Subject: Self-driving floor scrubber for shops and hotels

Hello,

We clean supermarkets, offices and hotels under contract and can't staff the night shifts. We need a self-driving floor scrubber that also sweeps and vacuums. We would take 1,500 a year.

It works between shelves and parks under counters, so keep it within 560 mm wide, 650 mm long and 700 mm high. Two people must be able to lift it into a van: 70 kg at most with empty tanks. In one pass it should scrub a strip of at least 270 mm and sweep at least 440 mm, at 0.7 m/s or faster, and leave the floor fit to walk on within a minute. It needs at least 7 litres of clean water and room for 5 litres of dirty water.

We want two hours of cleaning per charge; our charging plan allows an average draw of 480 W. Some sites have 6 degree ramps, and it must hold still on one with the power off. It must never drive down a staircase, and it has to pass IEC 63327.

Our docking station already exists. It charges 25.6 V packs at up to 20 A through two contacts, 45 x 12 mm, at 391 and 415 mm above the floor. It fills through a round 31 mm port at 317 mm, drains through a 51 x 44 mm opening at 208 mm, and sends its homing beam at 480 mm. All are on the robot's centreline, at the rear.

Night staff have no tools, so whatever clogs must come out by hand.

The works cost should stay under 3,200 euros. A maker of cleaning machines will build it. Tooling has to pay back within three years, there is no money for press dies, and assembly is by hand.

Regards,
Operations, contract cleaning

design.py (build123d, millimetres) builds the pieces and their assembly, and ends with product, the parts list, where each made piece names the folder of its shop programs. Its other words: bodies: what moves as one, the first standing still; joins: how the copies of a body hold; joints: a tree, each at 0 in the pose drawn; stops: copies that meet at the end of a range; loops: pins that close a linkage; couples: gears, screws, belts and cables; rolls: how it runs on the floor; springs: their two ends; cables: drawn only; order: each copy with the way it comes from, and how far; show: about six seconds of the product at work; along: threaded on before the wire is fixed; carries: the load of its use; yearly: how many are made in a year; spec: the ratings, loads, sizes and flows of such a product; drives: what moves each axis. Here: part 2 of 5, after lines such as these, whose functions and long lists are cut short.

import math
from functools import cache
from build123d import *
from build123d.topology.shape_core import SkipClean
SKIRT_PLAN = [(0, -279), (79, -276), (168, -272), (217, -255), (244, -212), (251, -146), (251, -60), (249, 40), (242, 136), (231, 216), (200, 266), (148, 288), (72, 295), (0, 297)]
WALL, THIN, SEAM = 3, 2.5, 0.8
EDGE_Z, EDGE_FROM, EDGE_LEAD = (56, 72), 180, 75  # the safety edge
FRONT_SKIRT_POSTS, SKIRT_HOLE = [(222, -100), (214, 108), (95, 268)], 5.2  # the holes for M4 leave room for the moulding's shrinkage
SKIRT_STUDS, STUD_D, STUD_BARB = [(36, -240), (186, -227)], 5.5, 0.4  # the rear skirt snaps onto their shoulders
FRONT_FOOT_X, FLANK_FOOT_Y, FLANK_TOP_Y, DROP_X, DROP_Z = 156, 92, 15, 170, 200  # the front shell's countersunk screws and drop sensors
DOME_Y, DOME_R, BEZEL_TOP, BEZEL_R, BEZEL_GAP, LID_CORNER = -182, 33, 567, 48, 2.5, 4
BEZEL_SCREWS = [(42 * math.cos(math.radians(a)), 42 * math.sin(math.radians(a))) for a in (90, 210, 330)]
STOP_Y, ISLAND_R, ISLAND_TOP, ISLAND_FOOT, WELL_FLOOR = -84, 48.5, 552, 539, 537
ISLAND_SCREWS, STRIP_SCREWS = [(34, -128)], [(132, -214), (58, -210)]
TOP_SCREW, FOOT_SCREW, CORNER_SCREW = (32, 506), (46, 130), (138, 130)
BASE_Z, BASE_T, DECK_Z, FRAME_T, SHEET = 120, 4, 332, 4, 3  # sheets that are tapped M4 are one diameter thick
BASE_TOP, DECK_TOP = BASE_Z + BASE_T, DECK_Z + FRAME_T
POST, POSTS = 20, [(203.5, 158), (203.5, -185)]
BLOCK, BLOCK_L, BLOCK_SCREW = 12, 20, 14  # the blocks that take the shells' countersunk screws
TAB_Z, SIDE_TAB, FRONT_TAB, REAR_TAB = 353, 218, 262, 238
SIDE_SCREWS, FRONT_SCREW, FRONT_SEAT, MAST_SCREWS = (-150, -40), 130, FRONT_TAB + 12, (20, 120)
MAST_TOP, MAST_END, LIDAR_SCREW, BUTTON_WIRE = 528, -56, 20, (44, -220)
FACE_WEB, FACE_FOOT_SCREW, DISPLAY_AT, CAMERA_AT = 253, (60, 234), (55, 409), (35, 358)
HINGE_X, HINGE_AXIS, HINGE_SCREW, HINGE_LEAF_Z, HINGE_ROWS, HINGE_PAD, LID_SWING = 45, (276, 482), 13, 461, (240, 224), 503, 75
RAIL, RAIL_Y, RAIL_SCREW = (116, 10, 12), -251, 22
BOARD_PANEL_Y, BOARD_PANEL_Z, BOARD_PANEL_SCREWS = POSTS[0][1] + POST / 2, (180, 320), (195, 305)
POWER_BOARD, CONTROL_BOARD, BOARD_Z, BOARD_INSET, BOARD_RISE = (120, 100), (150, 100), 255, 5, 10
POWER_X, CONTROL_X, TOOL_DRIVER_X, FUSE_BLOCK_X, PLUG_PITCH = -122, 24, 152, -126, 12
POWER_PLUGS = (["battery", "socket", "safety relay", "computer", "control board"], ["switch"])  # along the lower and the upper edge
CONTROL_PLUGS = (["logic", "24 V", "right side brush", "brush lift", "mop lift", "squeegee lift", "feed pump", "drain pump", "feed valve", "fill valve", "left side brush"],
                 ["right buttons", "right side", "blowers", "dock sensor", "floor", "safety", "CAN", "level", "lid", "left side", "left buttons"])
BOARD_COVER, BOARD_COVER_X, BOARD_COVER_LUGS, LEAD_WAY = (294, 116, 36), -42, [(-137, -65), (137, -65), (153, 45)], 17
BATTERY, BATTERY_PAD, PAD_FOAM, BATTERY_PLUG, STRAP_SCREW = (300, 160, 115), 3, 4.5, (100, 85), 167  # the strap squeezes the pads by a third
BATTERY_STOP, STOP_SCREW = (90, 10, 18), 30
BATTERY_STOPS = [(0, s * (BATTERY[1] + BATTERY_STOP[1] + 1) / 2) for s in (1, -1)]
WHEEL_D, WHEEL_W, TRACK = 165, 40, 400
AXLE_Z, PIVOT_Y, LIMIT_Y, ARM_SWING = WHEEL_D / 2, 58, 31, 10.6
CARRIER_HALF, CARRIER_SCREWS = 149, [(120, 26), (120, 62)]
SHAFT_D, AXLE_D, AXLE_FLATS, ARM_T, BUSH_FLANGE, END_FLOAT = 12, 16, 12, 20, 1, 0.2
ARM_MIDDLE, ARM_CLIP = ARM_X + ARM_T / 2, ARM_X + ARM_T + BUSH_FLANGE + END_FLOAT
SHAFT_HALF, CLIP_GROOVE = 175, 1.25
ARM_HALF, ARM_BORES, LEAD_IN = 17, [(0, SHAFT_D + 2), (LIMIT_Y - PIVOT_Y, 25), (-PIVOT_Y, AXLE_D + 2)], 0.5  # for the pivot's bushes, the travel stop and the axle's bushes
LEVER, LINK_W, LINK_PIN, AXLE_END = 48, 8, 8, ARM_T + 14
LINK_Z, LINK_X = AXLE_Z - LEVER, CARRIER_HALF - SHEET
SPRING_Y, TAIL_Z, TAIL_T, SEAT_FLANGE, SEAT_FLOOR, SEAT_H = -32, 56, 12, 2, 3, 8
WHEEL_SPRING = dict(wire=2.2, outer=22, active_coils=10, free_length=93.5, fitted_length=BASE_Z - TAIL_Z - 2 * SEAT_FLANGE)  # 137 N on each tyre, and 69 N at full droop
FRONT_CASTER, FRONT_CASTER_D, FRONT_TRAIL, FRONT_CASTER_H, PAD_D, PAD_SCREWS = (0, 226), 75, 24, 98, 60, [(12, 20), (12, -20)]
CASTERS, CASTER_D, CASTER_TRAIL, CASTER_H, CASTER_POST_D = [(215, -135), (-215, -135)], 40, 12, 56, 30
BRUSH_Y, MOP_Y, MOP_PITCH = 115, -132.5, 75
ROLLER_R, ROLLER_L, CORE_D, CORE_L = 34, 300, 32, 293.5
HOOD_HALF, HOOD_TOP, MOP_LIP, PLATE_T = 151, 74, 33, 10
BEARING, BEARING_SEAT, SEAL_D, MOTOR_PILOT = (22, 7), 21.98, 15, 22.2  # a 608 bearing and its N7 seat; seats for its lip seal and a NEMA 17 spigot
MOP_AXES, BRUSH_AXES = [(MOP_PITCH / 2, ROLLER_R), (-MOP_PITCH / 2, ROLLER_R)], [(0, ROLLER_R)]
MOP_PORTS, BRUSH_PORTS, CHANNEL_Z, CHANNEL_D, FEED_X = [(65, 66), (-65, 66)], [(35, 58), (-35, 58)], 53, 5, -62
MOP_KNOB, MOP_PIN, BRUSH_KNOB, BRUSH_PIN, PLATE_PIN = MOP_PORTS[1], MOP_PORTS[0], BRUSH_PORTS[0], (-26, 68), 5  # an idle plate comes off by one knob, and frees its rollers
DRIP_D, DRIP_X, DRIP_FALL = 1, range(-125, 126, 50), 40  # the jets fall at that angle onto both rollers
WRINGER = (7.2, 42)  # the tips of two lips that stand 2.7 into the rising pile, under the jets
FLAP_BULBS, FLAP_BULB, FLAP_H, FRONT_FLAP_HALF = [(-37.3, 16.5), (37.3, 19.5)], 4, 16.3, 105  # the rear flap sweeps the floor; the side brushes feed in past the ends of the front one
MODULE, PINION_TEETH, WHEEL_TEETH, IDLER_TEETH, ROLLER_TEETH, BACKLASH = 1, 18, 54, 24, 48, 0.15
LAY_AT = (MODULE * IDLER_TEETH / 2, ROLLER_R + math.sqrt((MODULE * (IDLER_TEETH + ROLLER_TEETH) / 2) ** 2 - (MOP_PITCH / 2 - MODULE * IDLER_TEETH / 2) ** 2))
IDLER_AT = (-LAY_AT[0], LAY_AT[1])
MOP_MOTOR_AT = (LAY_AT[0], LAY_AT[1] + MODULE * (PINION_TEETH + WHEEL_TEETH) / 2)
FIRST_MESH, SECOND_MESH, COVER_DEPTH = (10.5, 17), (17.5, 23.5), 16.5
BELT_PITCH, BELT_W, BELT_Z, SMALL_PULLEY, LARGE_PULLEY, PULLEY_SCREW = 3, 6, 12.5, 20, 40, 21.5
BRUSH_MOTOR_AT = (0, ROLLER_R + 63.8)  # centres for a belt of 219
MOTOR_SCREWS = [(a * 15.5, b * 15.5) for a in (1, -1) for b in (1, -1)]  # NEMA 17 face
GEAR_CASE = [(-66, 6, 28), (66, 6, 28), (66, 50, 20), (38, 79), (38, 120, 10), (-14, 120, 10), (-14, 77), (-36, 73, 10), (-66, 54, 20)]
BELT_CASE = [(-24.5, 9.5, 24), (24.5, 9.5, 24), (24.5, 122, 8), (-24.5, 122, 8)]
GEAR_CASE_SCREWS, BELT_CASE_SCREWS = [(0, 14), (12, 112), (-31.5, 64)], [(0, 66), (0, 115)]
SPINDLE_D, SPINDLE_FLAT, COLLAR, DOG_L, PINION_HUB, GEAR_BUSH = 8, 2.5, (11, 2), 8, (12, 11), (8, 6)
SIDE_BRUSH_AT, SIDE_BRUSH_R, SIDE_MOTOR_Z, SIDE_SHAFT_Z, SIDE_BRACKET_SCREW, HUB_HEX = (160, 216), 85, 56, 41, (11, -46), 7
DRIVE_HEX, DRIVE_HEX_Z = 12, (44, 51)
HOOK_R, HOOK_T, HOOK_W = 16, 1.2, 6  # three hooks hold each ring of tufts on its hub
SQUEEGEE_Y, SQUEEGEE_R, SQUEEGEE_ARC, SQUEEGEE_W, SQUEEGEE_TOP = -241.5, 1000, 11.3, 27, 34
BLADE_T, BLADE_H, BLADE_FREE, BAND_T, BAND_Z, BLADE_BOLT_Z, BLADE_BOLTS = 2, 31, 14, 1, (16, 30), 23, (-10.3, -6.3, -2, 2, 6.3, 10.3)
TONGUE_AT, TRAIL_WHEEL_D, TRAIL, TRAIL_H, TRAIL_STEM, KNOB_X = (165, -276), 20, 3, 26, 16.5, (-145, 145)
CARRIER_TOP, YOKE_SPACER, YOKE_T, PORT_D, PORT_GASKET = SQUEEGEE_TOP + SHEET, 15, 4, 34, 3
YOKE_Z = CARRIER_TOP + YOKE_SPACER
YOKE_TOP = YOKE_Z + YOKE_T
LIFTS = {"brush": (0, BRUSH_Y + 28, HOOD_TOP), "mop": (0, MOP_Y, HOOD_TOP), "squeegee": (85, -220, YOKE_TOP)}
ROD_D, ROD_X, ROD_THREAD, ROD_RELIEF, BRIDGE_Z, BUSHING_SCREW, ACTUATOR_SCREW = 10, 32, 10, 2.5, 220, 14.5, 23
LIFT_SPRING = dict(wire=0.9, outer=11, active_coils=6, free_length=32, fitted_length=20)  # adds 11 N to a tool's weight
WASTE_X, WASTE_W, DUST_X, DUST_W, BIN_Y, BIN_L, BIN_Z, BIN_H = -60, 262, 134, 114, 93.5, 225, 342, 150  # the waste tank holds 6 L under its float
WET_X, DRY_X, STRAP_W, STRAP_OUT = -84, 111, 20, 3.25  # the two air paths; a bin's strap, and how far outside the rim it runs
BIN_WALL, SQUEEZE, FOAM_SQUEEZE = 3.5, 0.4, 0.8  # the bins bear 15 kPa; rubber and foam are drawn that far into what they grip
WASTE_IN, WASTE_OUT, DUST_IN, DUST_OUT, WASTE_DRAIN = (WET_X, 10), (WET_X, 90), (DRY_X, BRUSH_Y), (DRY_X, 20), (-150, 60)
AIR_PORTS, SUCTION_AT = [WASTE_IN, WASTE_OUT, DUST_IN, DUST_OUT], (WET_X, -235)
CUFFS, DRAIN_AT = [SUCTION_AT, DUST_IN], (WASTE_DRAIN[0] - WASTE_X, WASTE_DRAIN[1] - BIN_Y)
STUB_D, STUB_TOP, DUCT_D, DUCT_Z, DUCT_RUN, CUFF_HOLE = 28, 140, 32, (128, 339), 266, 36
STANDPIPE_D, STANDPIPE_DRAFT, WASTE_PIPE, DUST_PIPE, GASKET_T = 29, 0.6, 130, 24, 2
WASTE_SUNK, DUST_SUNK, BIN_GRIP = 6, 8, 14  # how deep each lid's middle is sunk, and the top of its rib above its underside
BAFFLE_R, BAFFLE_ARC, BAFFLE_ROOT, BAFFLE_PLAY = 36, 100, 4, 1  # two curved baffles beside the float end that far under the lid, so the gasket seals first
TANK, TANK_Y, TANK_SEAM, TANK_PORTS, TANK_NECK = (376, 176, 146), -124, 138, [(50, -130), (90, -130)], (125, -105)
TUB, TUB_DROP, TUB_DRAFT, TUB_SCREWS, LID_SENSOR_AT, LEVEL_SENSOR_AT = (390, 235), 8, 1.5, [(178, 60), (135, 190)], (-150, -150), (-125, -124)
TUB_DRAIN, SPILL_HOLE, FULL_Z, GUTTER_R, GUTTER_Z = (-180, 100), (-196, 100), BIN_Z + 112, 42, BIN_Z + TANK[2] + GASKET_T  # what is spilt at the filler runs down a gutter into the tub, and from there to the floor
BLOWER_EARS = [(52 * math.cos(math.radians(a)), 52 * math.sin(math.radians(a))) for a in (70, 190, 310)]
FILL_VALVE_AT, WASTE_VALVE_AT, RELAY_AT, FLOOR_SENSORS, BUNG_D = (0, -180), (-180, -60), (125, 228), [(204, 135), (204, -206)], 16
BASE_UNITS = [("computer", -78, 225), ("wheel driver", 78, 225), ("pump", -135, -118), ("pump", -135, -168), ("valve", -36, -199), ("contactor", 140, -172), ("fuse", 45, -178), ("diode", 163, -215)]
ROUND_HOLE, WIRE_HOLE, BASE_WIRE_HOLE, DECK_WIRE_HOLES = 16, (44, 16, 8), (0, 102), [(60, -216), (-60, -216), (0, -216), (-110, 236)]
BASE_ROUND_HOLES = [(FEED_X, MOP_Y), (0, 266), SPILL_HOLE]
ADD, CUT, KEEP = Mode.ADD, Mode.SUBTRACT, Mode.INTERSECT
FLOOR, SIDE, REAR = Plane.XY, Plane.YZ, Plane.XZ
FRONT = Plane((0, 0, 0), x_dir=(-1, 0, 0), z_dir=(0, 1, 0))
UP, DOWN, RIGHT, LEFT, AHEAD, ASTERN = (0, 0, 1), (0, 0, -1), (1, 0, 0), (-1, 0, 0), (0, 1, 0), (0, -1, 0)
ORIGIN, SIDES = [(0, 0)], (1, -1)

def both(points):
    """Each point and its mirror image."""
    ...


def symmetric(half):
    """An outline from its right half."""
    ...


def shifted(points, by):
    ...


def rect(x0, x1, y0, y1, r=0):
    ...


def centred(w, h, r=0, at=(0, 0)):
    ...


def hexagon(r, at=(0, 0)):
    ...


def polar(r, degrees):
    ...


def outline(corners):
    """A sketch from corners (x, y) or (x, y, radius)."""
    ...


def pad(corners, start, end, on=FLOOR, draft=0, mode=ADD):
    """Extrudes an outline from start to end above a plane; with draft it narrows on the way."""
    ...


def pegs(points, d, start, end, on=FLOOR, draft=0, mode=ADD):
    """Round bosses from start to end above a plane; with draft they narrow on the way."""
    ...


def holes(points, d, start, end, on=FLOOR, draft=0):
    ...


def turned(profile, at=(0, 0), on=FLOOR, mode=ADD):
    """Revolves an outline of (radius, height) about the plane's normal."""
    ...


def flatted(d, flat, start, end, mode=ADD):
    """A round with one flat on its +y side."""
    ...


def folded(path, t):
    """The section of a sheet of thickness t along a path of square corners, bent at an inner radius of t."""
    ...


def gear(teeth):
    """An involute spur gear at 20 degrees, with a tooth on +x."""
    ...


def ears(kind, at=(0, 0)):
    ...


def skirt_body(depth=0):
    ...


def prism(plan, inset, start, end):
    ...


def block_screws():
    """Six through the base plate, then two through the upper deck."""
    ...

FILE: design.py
def make_safety_edge():
    with BuildPart() as edge:
        add(prism(SKIRT_PLAN, -3, *EDGE_Z))
        pad(rect(-280, 280, EDGE_FROM, 320), 0, 100, mode=KEEP)
        add(skirt_body(), mode=CUT)
    return edge.part


# ---- Frame
def lift_holes(offset, across):
    return [(x + a, y + b) for x, y, _ in LIFTS.values() for a in {across, -across} for b in {offset, -offset}]


def pad_screws():
    return shifted(both(PAD_SCREWS), FRONT_CASTER)


def battery_stop_screws():
    return [p for at in BATTERY_STOPS for p in shifted(both([(STOP_SCREW, 0)]), at)]


def side_bracket_screws():
    return both(shifted(both([SIDE_BRACKET_SCREW]), SIDE_BRUSH_AT))


def base_taps():
    units = [p for kind, x, y in BASE_UNITS for p in ears(kind, (x, y))]
    return (lift_holes(BUSHING_SCREW, ROD_X) + lift_holes(ACTUATOR_SCREW, 0) + units + side_bracket_screws()
            + both(FRONT_SKIRT_POSTS + SKIRT_STUDS + CARRIER_SCREWS + [(ARM_MIDDLE, SPRING_Y), (STRAP_SCREW, 0)]))


def make_base_plate():
    well = TRACK / 2 - WHEEL_W / 2 - 3
    edge = symmetric([(110, -256, 20), (162, -249, 20), (200, -233, 30), (223, -203, 30), (231, -160, 30), (231, -84, 3), (well, -84, 6), (well, 84, 6), (226, 84, 3), (210, 210, 60), (176, 255, 40), (100, 279, 80)])
    with BuildPart() as base:
        pad(edge, 0, BASE_T)
        pad(rect(49, 181, -150, -91, 4), 0, BASE_T, mode=CUT)  # the mop's and the brush's motors rise through these
        pad(rect(-181, -49, 89, 141, 4), 0, BASE_T, mode=CUT)
        holes(CUFFS, CUFF_HOLE, 0, BASE_T)
        holes(both([SIDE_BRUSH_AT]), 40, 0, BASE_T)
        holes(lift_holes(0, ROD_X), ROD_D + 2, 0, BASE_T)
        holes(BASE_ROUND_HOLES, ROUND_HOLE, 0, BASE_T)
        holes(both(FLOOR_SENSORS), BUNG_D, 0, BASE_T)
        pad(centred(*WIRE_HOLE, BASE_WIRE_HOLE), 0, BASE_T, mode=CUT)
        holes(CASTERS, 9, 0, BASE_T)
        holes(both(POSTS) + pad_screws(), 6.6, 0, BASE_T)
        holes(both([(RAIL_SCREW, RAIL_Y + 1)]) + battery_stop_screws() + block_screws()[:6], 4.5, 0, BASE_T)
        holes(base_taps(), 4, 0, BASE_T)
    return base.part


def make_post():
    length = DECK_Z - BASE_TOP
    with BuildPart() as post:
        pad(centred(POST, POST, 1), 0, length)
        for end, way in ((0, 1), (length, -1)):
            holes(ORIGIN, 6, end, end + way * 15)
            holes(ORIGIN, 5, end, end + way * 18)
        holes([(0, z - BASE_TOP) for z in BOARD_PANEL_SCREWS], 4, -POST, POST, REAR)
    return post.part


def make_rear_rail():
    length, width, height = RAIL
    with BuildPart() as rail:
        pad(rect(-width / 2, width / 2, 0, height), -length / 2, length / 2, SIDE)
        holes(both([(RAIL_SCREW, 1)]), 4, 0, height)
        holes(both([(FOOT_SCREW[0], FOOT_SCREW[1] - BASE_TOP)]), 4, -width, width, REAR)
    return rail.part


def make_shell_block():
    """z = 0 is the face that lies on the shell, and y is up."""
    with BuildPart() as block:
        pad(centred(BLOCK, BLOCK), -BLOCK_L, 0)
        holes(ORIGIN, 3, -8.5, 0)
        holes(ORIGIN, 2.5, -10, 0)
        holes([(0, -BLOCK_SCREW)], 4, -BLOCK, BLOCK, REAR)
    return block.part


def make_battery_stop():
    length, width, height = BATTERY_STOP
    with BuildPart() as stop:
        pad(rect(-width / 2, width / 2, 0, height), -length / 2, length / 2, SIDE)
        holes(both([(STOP_SCREW, 0)]), 4, 0, height)
    return stop.part


def blower_screws():
    return shifted(BLOWER_EARS, WASTE_OUT) + shifted(BLOWER_EARS, DUST_OUT)


def hung_screws():
    """For the units under the upper deck."""
    return ears("valve", FILL_VALVE_AT) + ears("valve", WASTE_VALVE_AT) + ears("safety relay", RELAY_AT)


def deck_taps():
    return blower_screws() + hung_screws() + both(TUB_SCREWS + [FACE_FOOT_SCREW])


def make_upper_deck():
    t, top, z = FRAME_T, TAB_Z + 9 - DECK_Z, TAB_Z - DECK_Z
    side, front, rear = SIDE_TAB - 2 * t, FRONT_TAB - 2 * t, 2 * t - REAR_TAB
    with BuildPart() as deck:
        lobe = [(side, FLANK_TOP_Y - 14, 4), (side + 17, FLANK_TOP_Y - 14, 4), (side + 17, FLANK_TOP_Y + 14, 4), (side, FLANK_TOP_Y + 14, 4)]
        pad(symmetric([(135, rear), (190, rear, 10), (side, -200, 10), *lobe, (side, 178, 20), (156, front, 4)]), 0, t)
        for s in (1, -1):
            pad(folded([(s * side, t / 2), (s * (SIDE_TAB - t / 2), t / 2), (s * (SIDE_TAB - t / 2), top)], t), -SIDE_SCREWS[1] - 15, -SIDE_SCREWS[0] + 15, REAR)
            pad(folded([(front, t / 2), (FRONT_TAB - t / 2, t / 2), (FRONT_TAB - t / 2, top)], t), s * (FRONT_SCREW - 16), s * (FRONT_SCREW + 16), SIDE)
        pad(folded([(rear, t / 2), (t / 2 - REAR_TAB, t / 2), (t / 2 - REAR_TAB, top)], t), -135, 135, SIDE)
        holes([(y, z) for y in SIDE_SCREWS], 4.5, -SIDE_TAB, SIDE_TAB, SIDE)
        holes(both([(FRONT_SCREW, z)]), 4, front, FRONT_TAB, FRONT)
        holes(both([(x, z) for x in MAST_SCREWS]), 4, -rear, REAR_TAB, REAR)
        holes(AIR_PORTS, 38, 0, t)
        holes(TANK_PORTS + [WASTE_DRAIN, TUB_DRAIN], 19, 0, t)
        holes(block_screws()[6:], 4.5, 0, t)
        for at in DECK_WIRE_HOLES:
            pad(centred(*WIRE_HOLE, at), 0, t, mode=CUT)
        holes(both(POSTS), 6.6, 0, t)
        holes(deck_taps(), 4, 0, t)
        for x, y, w, h in ((0, 175, 190, 60), (15, 55, 70, 130)):  # lightening windows, only where the tub covers them
            pad(centred(w, h, 12, (x, y)), 0, t, mode=CUT)
    return deck.part


def mast_holes():
    return both(STRIP_SCREWS + ISLAND_SCREWS) + shifted(BEZEL_SCREWS, (0, DOME_Y))


def make_mast():
    web, t = -REAR_TAB - FRAME_T / 2, FRAME_T
    with BuildPart() as mast:
        pad(folded([(web, TAB_Z - 9), (web, MAST_TOP - t / 2), (MAST_END, MAST_TOP - t / 2)], t), -142, 142, SIDE)
        for s in (1, -1):
            pad([(s * 46, 0), (s * 46, -202, 4), (s * 150, -202), (s * 150, 0)], MAST_TOP - t, MAST_TOP, mode=CUT)
            pad(centred(84, 112, 8, (s * 86, 424)), REAR_TAB, REAR_TAB + t, REAR, mode=CUT)
        pad(centred(44, 116, 8, (0, 432)), REAR_TAB, REAR_TAB + t, REAR, mode=CUT)
        holes(both([(x, TAB_Z) for x in MAST_SCREWS]), 4.5, REAR_TAB, REAR_TAB + t, REAR)
        holes(both([TOP_SCREW]), 4, REAR_TAB, REAR_TAB + t, REAR)
        holes(mast_holes() + both([(LIDAR_SCREW, DOME_Y)]), 4.5, MAST_TOP - t, MAST_TOP)
        holes([(0, STOP_Y)], 20, MAST_TOP - t, MAST_TOP)
        holes([(0, DOME_Y)], 14, MAST_TOP - t, MAST_TOP)
        holes(both([BUTTON_WIRE]), ROUND_HOLE, MAST_TOP - t, MAST_TOP)
    return mast.part


def hinge_screws():
    return both([(HINGE_X + s * HINGE_SCREW, HINGE_LEAF_Z) for s in (1, -1)])


def make_face_bracket():
    t, web = FRAME_T, FACE_WEB - FRAME_T / 2
    with BuildPart() as bracket:
        pad(folded([(FACE_FOOT_SCREW[1] - 10, DECK_TOP + t / 2), (web, DECK_TOP + t / 2), (web, HINGE_LEAF_Z + 10)], t), -80, 80, SIDE)
        holes(both([FACE_FOOT_SCREW]), 4.5, DECK_TOP, DECK_TOP + t)
        holes(both([DISPLAY_AT, CAMERA_AT]), 4.5, FACE_WEB - t, FACE_WEB, FRONT)
        holes(hinge_screws(), 4, FACE_WEB - t, FACE_WEB, FRONT)
        pad(centred(60, 50, 8, (0, DISPLAY_AT[1])), FACE_WEB - t, FACE_WEB, FRONT, mode=CUT)
        holes([(0, CAMERA_AT[1])], 12, FACE_WEB - t, FACE_WEB, FRONT)
    return bracket.part


def board_holes(size):
    return both([(size[0] / 2 - BOARD_INSET, s * (size[1] / 2 - BOARD_INSET)) for s in (1, -1)])


def board_posts():
    """Places on the board panel are (x, z)."""
    return shifted(board_holes(POWER_BOARD), (POWER_X, BOARD_Z)) + shifted(board_holes(CONTROL_BOARD), (CONTROL_X, BOARD_Z))


def board_cover_screws():
    return shifted(BOARD_COVER_LUGS, (BOARD_COVER_X, BOARD_Z))


def board_panel_taps():
    return board_cover_screws() + ears("tool driver", (TOOL_DRIVER_X, BOARD_Z)) + ears("fuse block", (FUSE_BLOCK_X, BOARD_Z))


def make_board_panel():
    with BuildPart() as panel:
        pad(rect(-212, 212, *BOARD_PANEL_Z, 5), 0, FRAME_T)
        holes(both([(POSTS[0][0], z) for z in BOARD_PANEL_SCREWS]), 4.5, 0, FRAME_T)
        holes(board_posts(), 4.2, 0, FRAME_T)
        holes(board_panel_taps(), 4, 0, FRAME_T)
    return panel.part


def lead_ways():
    """Notches in the cover's walls, one at each row of plugs."""
    rows = [(x, s, len(row)) for x, plugs in ((POWER_X, POWER_PLUGS), (CONTROL_X, CONTROL_PLUGS)) for s, row in zip((-1, 1), plugs)]
    return [centred(count * PLUG_PITCH, 9, 0, (x - BOARD_COVER_X, s * BOARD_COVER[1] / 2)) for x, s, count in rows]


def make_board_cover():
    length, width, height = BOARD_COVER
    with BuildPart() as cover:
        pad(centred(length, width, 6), 0, height, draft=1.5)
        for at in BOARD_COVER_LUGS:
            pad(centred(16, 16, 3, at), 0, THIN)
        pad(centred(length - 4, width - 4, 4), 0, height - 2, draft=1.5, mode=CUT)
        holes(BOARD_COVER_LUGS, 4.5, 0, THIN)
        for way in lead_ways():
            pad(way, 0, LEAD_WAY, draft=3, mode=CUT)
    return cover.part


def make_battery_strap():
    t, foot, top, side = 2, 1, BATTERY_PAD + BATTERY[2] + 1, BATTERY[0] / 2 + 3
    with BuildPart() as strap:
        pad(folded([(-STRAP_SCREW - 7, foot), (-side, foot), (-side, top), (side, top), (side, foot), (STRAP_SCREW + 7, foot)], t), -20, 20, REAR)
        holes(both([(STRAP_SCREW, 0)]), 4.5, 0, t)
    return strap.part


def make_battery_pad():
    with BuildPart() as cushion:
        pad(centred(50, BATTERY[1], 4), 0, PAD_FOAM)
    return cushion.part


def make_power_board():
    return circuit_board(POWER_BOARD)


def make_control_board():
    return circuit_board(CONTROL_BOARD)


def circuit_board(size):
    with BuildPart() as board:
        pad(centred(*size), 0, 1.6)
        holes(board_holes(size), 3.2, 0, 1.6)
    return board.part


# ---- Running gear
def make_axle_carrier():
    t, leg, axle, link = SHEET, CARRIER_HALF - SHEET / 2, AXLE_Z - BASE_Z, LINK_Z - BASE_Z
    with BuildPart() as carrier:
        pad(folded([(-leg, link - 8), (-leg, -t / 2), (leg, -t / 2), (leg, link - 8)], t), -72, -17, REAR)
        pad([(0, axle - 14.5), (24, axle - 14.5, 6), (PIVOT_Y - 9, link, 10), (PIVOT_Y - 9, link - 9), (0, link - 9)], -CARRIER_HALF, CARRIER_HALF, SIDE, mode=CUT)
        holes([(y, axle) for y in (PIVOT_Y, LIMIT_Y)], SHAFT_D + 0.2, -CARRIER_HALF, CARRIER_HALF, SIDE)
        holes([(PIVOT_Y, link)], 6.2, -CARRIER_HALF, CARRIER_HALF, SIDE)
        holes(both(CARRIER_SCREWS), 4.5, -t, 0)
    return carrier.part


def cross_shaft_profile():
    """One half, from the middle outward; the groove takes a DIN 6799 clip of size 10, beyond all that bends the shaft."""
    r, journal, far = SHAFT_D / 2 - 0.025, CARRIER_HALF - 2 * SHEET, ARM_CLIP + CLIP_GROOVE
    return [(SHAFT_D / 2, journal), (r, journal + 1), (r, ARM_CLIP), (5, ARM_CLIP), (5, far), (r, far), (r, SHAFT_HALF - 0.6), (r - 0.6, SHAFT_HALF)]


def make_cross_shaft():
    half = cross_shaft_profile()
    with BuildPart() as shaft:
        turned([(0, -SHAFT_HALF), *[(r, -z) for r, z in reversed(half)], *half, (0, SHAFT_HALF)])
    return shaft.part


def make_wheel_arm():
    """Its origin is on the pivot; x is forward and y is up."""
    axle, seat, tail = -PIVOT_Y, SPRING_Y - PIVOT_Y, TAIL_Z - AXLE_Z
    upward = Plane((0, 0, ARM_T / 2), x_dir=(1, 0, 0), z_dir=(0, 1, 0))
    with BuildPart() as arm:
        pad([(14, -ARM_HALF, 14), (14, ARM_HALF, 14), (axle - 16, ARM_HALF, 14), (axle - 16, tail, 4.5), (seat - 13, tail, 2), (seat - 13, tail - TAIL_T, 4), (axle + 2, tail - TAIL_T, 14), (axle + 20, -ARM_HALF, 10)], 0, ARM_T)
        for x, d in ARM_BORES:
            holes([(x, 0)], d, 0, ARM_T)
            holes([(x, 0)], d + 2 * LEAD_IN, ARM_T, ARM_T - LEAD_IN, draft=45)
        holes([(seat, 0)], 4, tail - TAIL_T, tail, upward)
    return arm.part


def make_torque_lever():
    """It sits on the two flats of the hub motor's axle, and hangs down from it."""
    with BuildPart() as lever:
        pad(symmetric([(14, 13, 12), (7, -LEVER - 8, 6.5)]), 0, SHEET)
        with BuildPart(mode=CUT):
            pegs(ORIGIN, AXLE_D + 0.2, 0, SHEET)
            pad(centred(AXLE_FLATS + 0.1, 20), 0, SHEET, mode=KEEP)
        holes([(0, -LEVER)], 6.2, 0, SHEET)
    return lever.part

def make_torque_link():
    """A web with a rib on each side, between two eyes; z = 0 is its middle."""
    eyes, half = both([(PIVOT_Y / 2, 0)]), LINK_W / 2
    with BuildPart() as link:
        pad(centred(PIVOT_Y, 12), -1.5, 1.5)
        for end in (half, -half):
            pad(centred(PIVOT_Y, 2.6), 0, end, draft=1)
            pegs(eyes, LINK_PIN + 6, 0, end, draft=1)
        holes(eyes, LINK_PIN + 0.2, -half, half)
    return link.part


def make_spring_seat():
    with BuildPart() as seat:
        r = WHEEL_SPRING["outer"] / 2
        turned([(2.25, 0), (r, 0), (r, SEAT_FLANGE), (8.5, SEAT_FLANGE), (8.4, SEAT_H - 1), (7.5, SEAT_H), (5.8, SEAT_H), (5.7, SEAT_FLOOR), (2.25, SEAT_FLOOR)])
    return seat.part


def coil(spring):
    return sleeve(spring["outer"] - 2 * spring["wire"], spring["outer"], spring["fitted_length"])


def make_wheel_spring():
    return coil(WHEEL_SPRING)


def make_lift_spring():
    return coil(LIFT_SPRING)


def caster_post_profile():
    r, length = CASTER_POST_D / 2, BASE_Z - CASTER_H
    return [(r - 0.5, 0), (r, 0.5), (r, length - 0.5), (r - 0.5, length)]


def pad_reliefs():
    """Room for the tips of the two unit screws above the caster's pad."""
    return shifted([ears(kind, (x, y))[k] for k, (kind, x, y) in enumerate(BASE_UNITS[:2])], (-FRONT_CASTER[0], -FRONT_CASTER[1]))


def make_caster_pad():
    """It spreads the front caster's blows over four screws."""
    length = BASE_Z - FRONT_CASTER_H
    with BuildPart() as disc:
        pegs(ORIGIN, PAD_D, 0, length)
        holes(ORIGIN, 10, 0, length)
        holes(both(PAD_SCREWS) + pad_reliefs(), 6, 0, length)
    return disc.part


def make_caster_post():
    length = BASE_Z - CASTER_H
    with BuildPart() as post:
        turned([(0, 0), *caster_post_profile(), (0, length)])
        for end, way in ((0, 1), (length, -1)):
            holes(ORIGIN, 8, end, end + way * 17)
            holes(ORIGIN, 6.8, end, end + way * 21)
    return post.part


# ---- Roller decks
def mop_hood_section():
    y, z = WRINGER
    inner = [(74, MOP_LIP), (74, 71, 35), (10.5, 71, 22), (2, z + 1.5, 1), (y, z + 1.5, 1.4), (y, z - 1.5, 1.4)]
    return [(76, MOP_LIP), (76, HOOD_TOP, 9), (-76, HOOD_TOP, 9), (-76, MOP_LIP), *[(-p[0], *p[1:]) for p in inner], *inner[::-1]]


def brush_hood_section():
    """Each lip closes in on the bristles, and has a groove for its flap's bulb."""
    def lip(y, z):
        s, r, low = math.copysign(1, y), FLAP_BULB / 2, z - 3.5
        groove = [(1.1, low), (1.1, z - r), (r, z - r), (r, z + r, r - 0.1), (-r, z + r, r - 0.1), (-r, z - r), (-1.1, z - r), (-1.1, low)]
        return [(s * 41, low), *[(y + s * p[0], *p[1:]) for p in groove], (s * 33.7, low), (s * 33.7, z + 3, 1), (s * 37, z + 9)]

    rear, front = [lip(*at) for at in FLAP_BULBS]
    return [(41, HOOD_TOP, 6), (-41, HOOD_TOP, 6), *rear, (-37, 71, 36), (37, 71, 36), *front[::-1]]


def hood(section, ports, driven, knob, pin):
    """The drive plate has a screw in each port; the idle plate has a knob in one, and a pin."""
    end, idle = driven * HOOD_HALF, -driven * HOOD_HALF
    with BuildPart() as part:
        pad(section, -HOOD_HALF, HOOD_HALF, SIDE)
        holes(ports, 4.2, -HOOD_HALF, HOOD_HALF, SIDE)
        holes(ports, 5, end, end - driven * 13, SIDE)
        holes([knob], 5, idle, idle + driven * 13, SIDE)
        holes([pin], PLATE_PIN + 0.1, idle, idle + driven * 8, SIDE)
    return part.part


def jets():
    """For each drip hole a plane on the channel's axis, whose normal points at a roller."""
    return [Plane((x, 0, CHANNEL_Z), z_dir=(0, *polar(1, angle))) for x in DRIP_X for angle in (-DRIP_FALL, 180 + DRIP_FALL)]


def make_mop_hood():
    with BuildPart() as part:
        add(hood(mop_hood_section(), MOP_PORTS, 1, MOP_KNOB, MOP_PIN))
        holes([(0, CHANNEL_Z)], CHANNEL_D, -HOOD_HALF, HOOD_HALF, SIDE)
        for s in SIDES:
            holes([(0, CHANNEL_Z)], 6, s * HOOD_HALF, s * (HOOD_HALF - 8), SIDE)
        for jet in jets():
            holes(ORIGIN, DRIP_D, 0, 7, jet)
        holes([(FEED_X, 0)], 4.2, CHANNEL_Z, HOOD_TOP)
        holes([(FEED_X, 0)], 5, HOOD_TOP - 8, HOOD_TOP)
        holes(both([(ROD_X, 0)]), 6, HOOD_TOP - 12, HOOD_TOP)
        holes(both([(ROD_X, 0)]), 5, HOOD_TOP - 14, HOOD_TOP)
    return part.part


def make_brush_hood():
    with BuildPart() as part:
        add(hood(brush_hood_section(), BRUSH_PORTS, -1, BRUSH_KNOB, BRUSH_PIN))
        holes(both([(ROD_X, LIFTS["brush"][1] - BRUSH_Y)]), 6, 45, HOOD_TOP)
        holes([(DRY_X, 0)], STUB_D - 3, 60, HOOD_TOP)
    return part.part


def side_plate(edge, axes, ports, motor=None, taps=(), pins=(), pin=6):
    """z = 0 is the face toward the rollers, with a seat for each 608 bearing and behind it one for a lip seal."""
    with BuildPart() as plate:
        pad(edge, 0, PLATE_T)
        holes(axes, BEARING_SEAT, 0, BEARING[1])
        holes(axes, BEARING_SEAT + 2 * LEAD_IN, 0, LEAD_IN, draft=45)
        holes(axes, SEAL_D, 0, PLATE_T)
        holes(ports, 5.5, 0, PLATE_T)
        if motor:
            holes([motor], MOTOR_PILOT, 0, PLATE_T)
            holes([motor], MOTOR_PILOT + 2 * LEAD_IN, 0, LEAD_IN, draft=45)
            holes(shifted(MOTOR_SCREWS, motor), 3.4, 0, PLATE_T)
            holes(taps, 3, 0, PLATE_T)
        if pins:
            holes(pins, pin, 0, PLATE_T)
    return plate.part


def make_mop_drive_plate():
    edge = [(-76, 6, 24), (76, 6, 24), (76, HOOD_TOP, 9), (44, HOOD_TOP, 4), (38, 80, 4), (38, 120, 10), (-14, 120, 10), (-14, 78, 2), (-32, HOOD_TOP, 6), (-76, HOOD_TOP, 9)]
    return side_plate(edge, MOP_AXES, MOP_PORTS, MOP_MOTOR_AT, GEAR_CASE_SCREWS, [LAY_AT, IDLER_AT])


def make_mop_idle_plate():
    """It is seen from the left, so knob and pin change places."""
    return side_plate(symmetric([(76, 8, 20), (76, HOOD_TOP, 9)]), MOP_AXES, [MOP_PIN], pins=[MOP_KNOB], pin=PLATE_PIN)


def make_brush_drive_plate():
    """Its front corner is cut back for the side brush."""
    edge = [(-41, 23, 5), (-22, 8, 8), (41, 8, 6), *symmetric([(41, HOOD_TOP, 6), (24.5, HOOD_TOP, 5), (24.5, 122, 8)])]
    return side_plate(edge, BRUSH_AXES, BRUSH_PORTS, BRUSH_MOTOR_AT, BELT_CASE_SCREWS)


def make_brush_idle_plate():
    """Its rear edge is cut back to pass the tyre on the way out."""
    edge = [(-41, 8, 6), (22, 8, 8), (41, 23, 5), (41, HOOD_TOP, 6), (-32, HOOD_TOP, 3), (-32, 58, 10), (-41, 42, 10)]
    return side_plate(edge, BRUSH_AXES, [BRUSH_KNOB], pins=[BRUSH_PIN], pin=PLATE_PIN)


def drive_cover(edge, screws, pin=None):
    with BuildPart() as cover:
        pad(edge, 0, COVER_DEPTH, draft=1)
        inside = offset(outline(edge), -2, kind=Kind.INTERSECTION, mode=Mode.PRIVATE)
        extrude(inside, amount=COVER_DEPTH - 2, taper=1, mode=CUT)
        pegs(screws, 6.8, 0, COVER_DEPTH - 1, draft=-0.7)
        holes(screws, 3.7, 0, COVER_DEPTH, draft=0.6)
        if pin:
            pegs([pin], 10, COVER_DEPTH - 2.7, COVER_DEPTH - 1)
            holes([pin], 6.1, 0, COVER_DEPTH - 1.5)
    return cover.part


def make_gear_cover():
    """The gears are packed with silicone grease, and the rim is bedded in sealant."""
    return drive_cover(GEAR_CASE, GEAR_CASE_SCREWS, LAY_AT)


def make_belt_cover():
    return drive_cover(BELT_CASE, BELT_CASE_SCREWS)


def spindle_grooves(driven):
    """Where the grooves for DIN 6799 clips of size 6 begin: inside the roller, and beyond the gear or pulley."""
    return [-COLLAR[1] - DOG_L - 0.75] + [FIRST_MESH[1]] * driven


def spindle_profile(driven):
    """z = 0 is the bearing's inner face; the journal is 8 k5."""
    r, collar, grooves = SPINDLE_D / 2, COLLAR[0] / 2, [[(SPINDLE_D / 2, z), (3, z), (3, z + 0.75), (SPINDLE_D / 2, z + 0.75)] for z in spindle_grooves(driven)]
    low, high = grooves[0][0][1] - 1.25, FIRST_MESH[1] + 2.5 if driven else 8.5
    return [(r - 0.3, low), (r, low + 0.3), *grooves[0], (r, -COLLAR[1]), (collar, -COLLAR[1]), (collar, 0), (r, 0), *grooves[-1] * driven, (r, high - 0.5), (r - 0.5, high)]


def spindle_flats():
    profile = spindle_profile(True)
    return [(profile[0][1], -COLLAR[1] - 1), (FIRST_MESH[0], profile[-1][1])]


def spindle(driven):
    profile = spindle_profile(driven)
    with BuildPart() as part:
        turned([(0, profile[0][1]), *profile, (0, profile[-1][1])])
        for start, end in spindle_flats() * driven:
            pad(rect(-5, 5, SPINDLE_FLAT, 6), start, end, mode=CUT)
    return part.part


def make_drive_spindle():
    return spindle(True)


def make_idle_spindle():
    return spindle(False)


def make_roller_dog():
    """Four castellations that take the ribs of the roller's core; z = 0 lies on the spindle's collar."""
    bore = CORE_D / 2 - 2
    with BuildPart() as dog:
        turned([(bore - 2.6, -2), (bore - 0.1, -2), (bore - 0.2, 1 - DOG_L), (bore - 0.9, -DOG_L), (bore - 2.45, -DOG_L)])
        for w, h in ((3.3, 40), (40, 3.3)):
            pad(centred(w, h), -2, -12, draft=-0.7, mode=CUT)
        pegs(ORIGIN, CORE_D + 2, -2, 0)
        pegs(ORIGIN, 13.5, -2, -DOG_L, draft=1)
        flatted(SPINDLE_D + 0.16, SPINDLE_FLAT + 0.08, -DOG_L, -1, CUT)
        holes(ORIGIN, SPINDLE_D + 0.16, -1, 0)
    return dog.part


def make_idle_nose():
    """It centres the core between the tips of its ribs, and its flange keeps the roller on the dog."""
    bore = SPINDLE_D / 2 + 0.08
    with BuildPart() as nose:
        turned([(bore, 0), (CORE_D / 2 + 1, 0), (CORE_D / 2 + 1, -2), (9.45, -2), (9.4, -4), (8.5, -DOG_L), (7.5, -DOG_L), (7.3, -3), (5.9, -3), (5.7, -DOG_L), (bore, -DOG_L)])
    return nose.part


def core_bore():
    """The core's bore with its four ribs."""
    r, points = CORE_D / 2 - 2, []
    for k in range(4):
        rib = [Vector(x, y).rotate(Axis.Z, 90 * k) for x, y in ((math.sqrt(r * r - 2.25), -1.5), (9.5, -1.5), (9.5, 1.5), (math.sqrt(r * r - 2.25), 1.5))]
        points.append(rib)
    edges = [Edge.make_line(a, b) for rib in points for a, b in zip(rib, rib[1:])]
    edges += [Edge.make_three_point_arc(points[k][3], polar(r, 90 * k + 45), points[(k + 1) % 4][0]) for k in range(4)]
    return Face(Wire.combine(edges)[0])


def make_roller_core():
    with BuildPart() as core:
        Cylinder(CORE_D / 2, CORE_L)
        extrude(core_bore(), amount=CORE_L, both=True, mode=CUT)
    return core.part


def webbed(teeth, z0, z1, hub):
    """A moulded wheel: a web in the middle, between hub and rim."""
    rim = MODULE * teeth / 2 - 3.75
    extrude(Pos(0, 0, z0) * gear(teeth), amount=z1 - z0, dir=UP)
    for face, way in ((z0, 1), (z1, -1)):
        floor = (z0 + z1) / 2 - way * 1.4
        turned([(hub / 2, face), (rim, face), (rim - 0.1, floor), (hub / 2 + 0.1, floor)], mode=CUT)


def make_roller_gear():
    with BuildPart() as wheel:
        webbed(ROLLER_TEETH, *FIRST_MESH, 13)
        flatted(SPINDLE_D + 0.04, SPINDLE_FLAT + 0.02, *FIRST_MESH, CUT)
    return wheel.part


def make_idler_gear():
    with BuildPart() as wheel:
        webbed(IDLER_TEETH, FIRST_MESH[0] - 0.3, FIRST_MESH[1] + 0.3, 12.4)
        holes(ORIGIN, GEAR_BUSH[0] - 0.08, 0, 30)
    return wheel.part


def make_compound_gear():
    (z0, _), (z1, z2) = FIRST_MESH, SECOND_MESH
    with BuildPart() as wheel:
        extrude(Pos(0, 0, z0 - 0.3) * gear(IDLER_TEETH), amount=z1 - z0 + 0.3, dir=UP)
        extrude(Pos(0, 0, z1) * gear(WHEEL_TEETH), amount=z2 - z1, dir=UP)
        turned([(6.2, z2), (23.2, z2), (23.1, z1 + 2.8), (6.3, z1 + 2.8)], mode=CUT)
        turned([(6.2, z0 - 0.3), (8.4, z0 - 0.3), (8.3, z1), (6.3, z1)], mode=CUT)
        holes(ORIGIN, GEAR_BUSH[0] - 1.4, 0, 30)
        for span in ((0, z0 + GEAR_BUSH[1]), (z1, z2)):  # each bush stops on a shoulder
            holes(ORIGIN, GEAR_BUSH[0] - 0.08, *span)
    return wheel.part


def make_motor_pinion():
    hub, start = PINION_HUB
    with BuildPart() as pinion:
        extrude(Pos(0, 0, SECOND_MESH[0]) * gear(PINION_TEETH), amount=SECOND_MESH[1] - SECOND_MESH[0], dir=UP)
        pegs(ORIGIN, hub, start, SECOND_MESH[0])
        holes(ORIGIN, 5, 0, 30)
        holes([(0, start + 3)], 3, 0, hub, FRONT)
    return pinion.part


def pulley_radius(teeth):
    """HTD 3M: the tips lie 0.38 under the pitch line."""
    return teeth * BELT_PITCH / math.tau - 0.38


def toothed(teeth, z0, z1):
    pegs(ORIGIN, 2 * pulley_radius(teeth), z0, z1)
    root = pulley_radius(teeth) - 1.25
    groove = outline([(root, -0.85, 0.7), (root + 1.5, -1), (root + 1.5, 1), (root, 0.85, 0.7)])
    extrude([Pos(0, 0, z0) * Rot(0, 0, 360 * k / teeth) * groove for k in range(teeth)], amount=z1 - z0, dir=UP, mode=CUT)


def make_brush_pulley():
    z0, z1, top = *FIRST_MESH, BELT_Z + BELT_W + 0.3
    with BuildPart() as pulley:
        toothed(LARGE_PULLEY, BELT_Z - 0.5, top)
        pegs(ORIGIN, 42, top, top + 1.5)
        turned([(0, z1), (15, z1), (15.2, top + 1.5), (0, top + 1.5)], mode=CUT)
        turned([(0, z0), (15.2, z0), (15, z1 - 2.8), (0, z1 - 2.8)], mode=CUT)
        pegs(ORIGIN, 13, z1 - 2.8, z0, draft=1)
        flatted(SPINDLE_D + 0.04, SPINDLE_FLAT + 0.02, z0, z1, CUT)
    return pulley.part


def make_side_brush_bracket():
    """Its origin is on the floor under the motor."""
    t, (x, y) = SHEET, SIDE_BRACKET_SCREW
    with BuildPart() as bracket:
        pad(folded([(y - 8, BASE_Z - t / 2), (-27, BASE_Z - t / 2), (-27, SIDE_MOTOR_Z - t / 2), (21, SIDE_MOTOR_Z - t / 2)], t), -20, 20, SIDE)
        holes(both([(x, y)]), 4.5, BASE_Z - t, BASE_Z)
        holes(ORIGIN, 12.5, 0, SIDE_MOTOR_Z)
        holes(both([(14, 0)]), 3.4, 0, SIDE_MOTOR_Z)
    return bracket.part


def make_side_brush_hub():
    """A steel hexagon on the shaft drives it, its own hexagon drives the ring of tufts, and one screw holds it on the shaft. The ring's hooks snap through three windows."""
    low, top = DRIVE_HEX_Z[0], DRIVE_HEX_Z[1] - 0.5
    with BuildPart() as hub:
        turned([(0, 41.5), (21, 41.5), (23.7, 39), (24, 30), (26.5, 30), (26.1, 40), (22, low), (9.3, low), (9.2, top), (0, top)])
        pad(hexagon(HUB_HEX), 41.5, SIDE_SHAFT_Z - 3, draft=1)
        pad(hexagon((DRIVE_HEX - 0.06) / math.sqrt(3)), low, top, mode=CUT)
        holes(ORIGIN, 6.1, SIDE_SHAFT_Z, low)
        holes(ORIGIN, 3.5, SIDE_SHAFT_Z - 3, SIDE_SHAFT_Z, draft=1)
        for k in range(3):
            pad(rect(HOOK_R - 2.4, HOOK_R + 0.1, -HOOK_W / 2 - 0.6, HOOK_W / 2 + 0.6), SIDE_SHAFT_Z, low + 1, Plane((0, 0, 0), x_dir=(*polar(1, 120 * k), 0), z_dir=UP), mode=CUT)
    return hub.part


# ---- Squeegee: built about its centre of curvature
SQUEEGEE_CENTRE = SQUEEGEE_Y + SQUEEGEE_R


def curved(r0, r1, z0, z1, arc=SQUEEGEE_ARC, draft=0, mode=ADD):
    """A curved bar between two radii, that many degrees to each side."""
    def plan(inset, z):
        turn = arc - math.degrees(inset / SQUEEGEE_R)
        near, far = [[(*shifted([polar(r, a - 90)], (0, SQUEEGEE_CENTRE))[0], z) for a in (-turn, 0, turn)] for r in (r0 + inset, r1 - inset)]
        return Face(Wire([Edge.make_three_point_arc(*near), Edge.make_line(near[2], far[2]), Edge.make_three_point_arc(*far[::-1]), Edge.make_line(far[0], near[0])]))

    if draft:
        loft([plan(0, z0), plan(abs(z1 - z0) * math.tan(math.radians(draft)), z1)], ruled=True, mode=mode)
    else:
        extrude(plan(0, z0), amount=z1 - z0, dir=UP, mode=mode)


def on_blade(angle, radius, z=BLADE_BOLT_Z):
    """A plane on the squeegee at that radius, facing the rear."""
    x, y = polar(radius, angle - 90)
    return Plane((x, SQUEEGEE_CENTRE + y, z), x_dir=(*polar(1, angle), 0), z_dir=(*polar(1, angle - 90), 0))


def bolt_holes():
    for angle in BLADE_BOLTS:
        holes(ORIGIN, 4.5, -20, 20, on_blade(angle, SQUEEGEE_R))


def knob_places():
    return [(x, SQUEEGEE_CENTRE - math.sqrt(SQUEEGEE_R ** 2 - x * x)) for x in KNOB_X]


def make_squeegee_body(drilled=True):
    r0, r1, roof, port_top = SQUEEGEE_R - SQUEEGEE_W / 2, SQUEEGEE_R + SQUEEGEE_W / 2, BLADE_H, YOKE_Z - PORT_GASKET + FOAM_SQUEEZE
    with BuildPart() as body:
        curved(r0, r1, roof, BLADE_FREE, draft=0.6)
        curved(r0 + THIN, r1 - THIN, BLADE_FREE, roof, SQUEEGEE_ARC - 0.15, draft=1, mode=CUT)
        curved(r0 - BLADE_T, r1 + BLADE_T, roof, SQUEEGEE_TOP)
        for place in [on_blade(angle, SQUEEGEE_R, 0) for angle in BLADE_BOLTS]:  # each bolt clamps on two ribs, and the air passes under them
            for x in (3.6, -3.6):
                pad(centred(2, SQUEEGEE_W - THIN, 0, (x, 0)), roof, BLADE_BOLT_Z - 4, Plane(place.origin, place.x_dir, UP), draft=0.7)
        pegs([SUCTION_AT], PORT_D, roof, port_top, draft=0.6)
        holes([SUCTION_AT], PORT_D - 6, SQUEEGEE_TOP, port_top, draft=-0.6)
        with BuildPart(mode=CUT):  # a throat of 500 mm2, of which the cross leaves about 450; the stub's bore has 490
            curved(r0 + THIN + 0.4, r1 - THIN - 0.4, roof - 1, SQUEEGEE_TOP + 1)
            pegs([SUCTION_AT], PORT_D - 6.1, roof - 1, SQUEEGEE_TOP + 1, mode=KEEP)
        for w, h in ((30, 1.2), (1.2, 26)):  # a cross stops strings where a hand can clear them
            pad(centred(w, h, 0, (SUCTION_AT[0], SUCTION_AT[1] - 3)), roof, SQUEEGEE_TOP + 2)
        pegs(knob_places(), 10.5, roof, SQUEEGEE_TOP - 9, draft=1)
        holes(knob_places(), 6, SQUEEGEE_TOP - 7, SQUEEGEE_TOP)
        if drilled:
            bolt_holes()
    return body.part


def blade_radius(side, layer):
    """The smaller radius of a blade (layer 0) or its band (1), at the rear (side 1) or the front (-1)."""
    near, t = SQUEEGEE_W / 2 + layer * BLADE_T, (BLADE_T, BAND_T)[layer]
    return SQUEEGEE_R + (near if side > 0 else -near - t)


BLADE_NOTCHES = [-10 + 2 * k for k in range(11)]


def blade(side, layer):
    r, t, span = blade_radius(side, layer), (BLADE_T, BAND_T)[layer], ((0, BLADE_H), BAND_Z)[layer]
    with BuildPart() as strip:
        curved(r, r + t, *span)
        bolt_holes()
        if (side, layer) == (-1, 0):  # notches let the water in
            for angle in BLADE_NOTCHES:
                pad(centred(6, 8), -20, 20, on_blade(angle, r, 0), mode=CUT)
    return strip.part


def make_rear_blade():
    return blade(1, 0)


def make_front_blade():
    return blade(-1, 0)


def make_rear_band():
    return blade(1, 1)


def make_front_band():
    return blade(-1, 1)


def make_end_seal():
    """It closes the channel between the blades at one end."""
    with BuildPart() as seal:
        pad(rect(-SQUEEGEE_W / 2 - BLADE_T, SQUEEGEE_W / 2 + BLADE_T, 0, SQUEEGEE_TOP), 0, BLADE_T)
    return seal.part


def make_squeegee_carrier():
    (tx, ty), sx = TONGUE_AT, SUCTION_AT[0]
    finger = [(13.5, -255, 1), (16.5, -255, 1), (16.5, -263, 1), (20, -263, 1), (20, -211, 5)]
    tongue = lambda s: [(s * (tx + x), y, r) for x, y, r in [(-16, -254, 3), (-7, ty - 6.5, 7), (7, ty - 6.5, 7), *finger]]
    lobe = [(sx - 45, -254, 10), (sx - 22, -262, 20), (sx + 22, -262, 20), (sx + 45, -254, 10)]
    with BuildPart() as carrier:
        pad(tongue(1) + tongue(-1)[::-1] + lobe, 0, SHEET)
        holes([SUCTION_AT], PORT_D + 1, 0, SHEET)
        holes(both([TONGUE_AT]), 4.5, 0, SHEET)
        holes(knob_places(), 5.5, 0, SHEET)
    return carrier.part


def make_squeegee_yoke():
    """It stays on the lift with the stub. With both knobs eased, the bar slides out of its slots to the rear."""
    (x, y, _), end, sx = LIFTS["squeegee"], KNOB_X[1] + 14, SUCTION_AT[0]
    lobe = [(sx - 36, -243, 20), (sx - 21, -256, 20), (sx + 21, -256, 20), (sx + 39, -234, 20)]
    with BuildPart() as yoke:
        pad([(end, -243, 4), (end, -211, 6), (-end, -211, 6), (-end, -243, 4), *lobe, (end - 42, -234, 10), (end - 30, -243, 10)], 0, YOKE_T)
        holes([SUCTION_AT], STUB_D - 3, 0, YOKE_T)
        holes(shifted(both([(ROD_X, 0)]), (x, y)), 6.4, 0, YOKE_T)
        for at in knob_places():
            pad(shifted(symmetric([(2.75, 2.75, 2.7), (2.75, -9), (6, -13)]), at), 0, YOKE_T, mode=CUT)
    return yoke.part


def make_port_gasket():
    return sleeve(STUB_D - 2, PORT_D + 4, PORT_GASKET)


# ---- Lifts
def rod_profile(foot):
    """z = 0 is the shoulder over the M6 thread."""
    r, length = ROD_D / 2, BRIDGE_Z - foot
    return [(2.2, -ROD_THREAD), (3, 0.8 - ROD_THREAD), (3, -ROD_RELIEF), (2.3, -ROD_RELIEF), (2.3, 0), (r, 0), (r, length - 0.6), (r - 0.6, length)]


def guide_rod(foot):
    length = BRIDGE_Z - foot
    with BuildPart() as rod:
        turned([(0, -ROD_THREAD), *rod_profile(foot), (0, length)])
        holes(ORIGIN, 5, length - 10, length)
        holes(ORIGIN, 4.2, length - 13, length)
    return rod.part


def make_deck_rod():
    return guide_rod(HOOD_TOP)


def make_squeegee_rod():
    return guide_rod(LIFTS["squeegee"][2])


def make_lift_bridge():
    with BuildPart() as bridge:
        pad(centred(2 * ROD_X + 18, 22, 9), 0, BASE_T)
        holes(both([(ROD_X, 0)]), 5.5, 0, BASE_T)
        holes(ORIGIN, 8.5, 0, BASE_T)
    return bridge.part


# ---- Air and water
def sleeve(bore, outside, length):
    with BuildPart() as tube:
        pegs(ORIGIN, outside, 0, length)
        holes(ORIGIN, bore, 0, length)
    return tube.part


def make_brush_stub():
    return sleeve(STUB_D - 3, STUB_D, STUB_TOP - HOOD_TOP)


def make_squeegee_stub():
    return sleeve(STUB_D - 3, STUB_D, STUB_TOP - YOKE_TOP)


def make_dust_duct():
    return sleeve(DUCT_D - 3, DUCT_D, DUCT_Z[1] - DUCT_Z[0])


def make_duct_cuff():
    """A tool's stub slides in its thin lip, which the vacuum draws tight; z = 0 is the base plate's top."""
    lip, seat, shelf, grip = STUB_D / 2 - 0.25, DUCT_D / 2 - SQUEEZE, DUCT_Z[0] - BASE_TOP, CUFF_HOLE / 2 + SQUEEZE
    with BuildPart() as cuff:
        turned([(lip + 0.9, -10), (15.8, -6.5), (17.2, -6), (grip, -BASE_T), (grip, 0), (20.5, 0), (20.5, 3), (18.6, 3), (18.4, 18), (seat + 0.9, 18), (seat, 16), (seat, shelf), (14.9, shelf), (14.7, -5), (lip, -10)])
    return cuff.part


def make_port_seat():
    """It grips a bin's spigot from above and a duct or blower from below; z = 0 is the upper deck's top."""
    top, shelf, grip, duct = BIN_Z - DECK_TOP, DUCT_Z[1] - DECK_TOP, 19 + SQUEEZE, DUCT_D / 2 - SQUEEZE
    with BuildPart() as seat:
        turned([(duct + 1, -8), (18.2, -8), (grip, -FRAME_T), (grip, 0), (23, 0), (22.8, top), (14.2, top), (13.1, top - 1.5), (13.1, shelf), (duct, shelf), (duct, -6)])
    return seat.part


def tail(at, floor):
    """A spigot under a tank's floor, which enters a coupling."""
    pegs([at], 12, 0, -7, draft=0.5)
    holes([at], 8, -7, floor, draft=0.5)


def bin_body(x, width, pipes):
    """An open bin with a standpipe over each port and two slotted ears for its strap; its origin is the middle of its underside."""
    with BuildPart() as part:
        pad(bin_plan(width, 0), BIN_H, 0, draft=1)
        pad(bin_plan(width, BIN_WALL), BIN_H, BIN_WALL, draft=1, mode=CUT)
        for (px, py), height in pipes:
            at = [(px - x, py - BIN_Y)]
            pegs(at, STANDPIPE_D, BIN_WALL, height, draft=STANDPIPE_DRAFT)
            pegs(at, 27.4, 0, -3, draft=1)
            holes(at, STANDPIPE_D - 4.6, -3, height, draft=STANDPIPE_DRAFT)
        pegs(both([(width / 2 - 16, y) for y in (-46, 72)]), 4, 0, DECK_TOP + THIN - BIN_Z, draft=3)
        for s in SIDES:
            pad(centred(STRAP_W + 14, 9, 1.5, (0, s * (BIN_L / 2 + 3))), BIN_H, BIN_H - BIN_WALL, draft=1)
            pad(centred(STRAP_W + 2, 2.5, 1, (0, s * (BIN_L / 2 + STRAP_OUT))), BIN_H, BIN_H - BIN_WALL, draft=-1, mode=CUT)
    return part.part


def make_waste_tank():
    """Its two baffles hold floor and lid apart against the vacuum."""
    baffle_top = BIN_H + GASKET_T - WASTE_SUNK - BAFFLE_PLAY
    with BuildPart() as tank:
        add(bin_body(WASTE_X, WASTE_W, [(WASTE_IN, WASTE_PIPE), (WASTE_OUT, WASTE_PIPE)]))
        tail(DRAIN_AT, BIN_WALL)
        with BuildSketch(Plane((WASTE_OUT[0] - WASTE_X, WASTE_OUT[1] - BIN_Y, BIN_WALL))):
            with BuildLine(mode=Mode.PRIVATE):
                arc = CenterArc((0, 0), BAFFLE_R, -BAFFLE_ARC / 2, BAFFLE_ARC)
            with PolarLocations(0, 2):
                SlotArc(arc.edge(), BAFFLE_ROOT)
        extrude(amount=baffle_top - BIN_WALL, taper=0.5)
    return tank.part


def make_dust_box():
    return bin_body(DUST_X, DUST_W, [(DUST_IN, DUST_PIPE), (DUST_OUT, DUST_PIPE)])


def bin_plan(width, inset):
    return centred(width - 2 * inset, BIN_L - 2 * inset, 28 - inset)


def bin_lid(width, sunk):
    """A sunk lid with a rib to lift it by; z = 0 lies on the gasket, which the vacuum squeezes."""
    with BuildPart() as lid:
        pad(bin_plan(width, -1), 0, BIN_WALL)
        pad(bin_plan(width, BIN_WALL + 1), 0, -sunk, draft=3)
        pad(bin_plan(width, 2 * BIN_WALL + 1), BIN_WALL, BIN_WALL - sunk, draft=3, mode=CUT)
        pad(centred(THIN, 90, 1, (28, 0)), BIN_WALL - sunk, BIN_GRIP - sunk, draft=1)
    return lid.part


def make_waste_lid():
    return bin_lid(WASTE_W, WASTE_SUNK)


def make_dust_lid():
    return bin_lid(DUST_W, DUST_SUNK)


def bin_gasket(width):
    """It is stretched over the lid's sunk middle, and comes off with it."""
    with BuildPart() as gasket:
        pad(bin_plan(width, -1), 0, GASKET_T)
        pad(bin_plan(width, BIN_WALL + 1 + FOAM_SQUEEZE), 0, GASKET_T, mode=CUT)
    return gasket.part


def make_waste_gasket():
    return bin_gasket(WASTE_W)


def make_dust_gasket():
    return bin_gasket(DUST_W)


def make_neck_seal():
    """It is stretched over the filler neck, and the tub's gutter squeezes it."""
    return sleeve(56 - FOAM_SQUEEZE, 80, GASKET_T + FOAM_SQUEEZE)


def make_clean_tank():
    length, width, _ = TANK
    with BuildPart() as tank:
        pad(centred(length, width, 24), TANK_SEAM, 0, draft=1)
        pad(centred(length - 2 * WALL, width - 2 * WALL, 24 - WALL), TANK_SEAM, WALL, draft=1, mode=CUT)
        for at in shifted(TANK_PORTS, (0, -TANK_Y)):
            tail(at, WALL)
        pegs(both([(length / 2 - 8.5, s * 52) for s in (1, -1)]), 4, 0, DECK_TOP - BIN_Z, draft=3)
    return tank.part
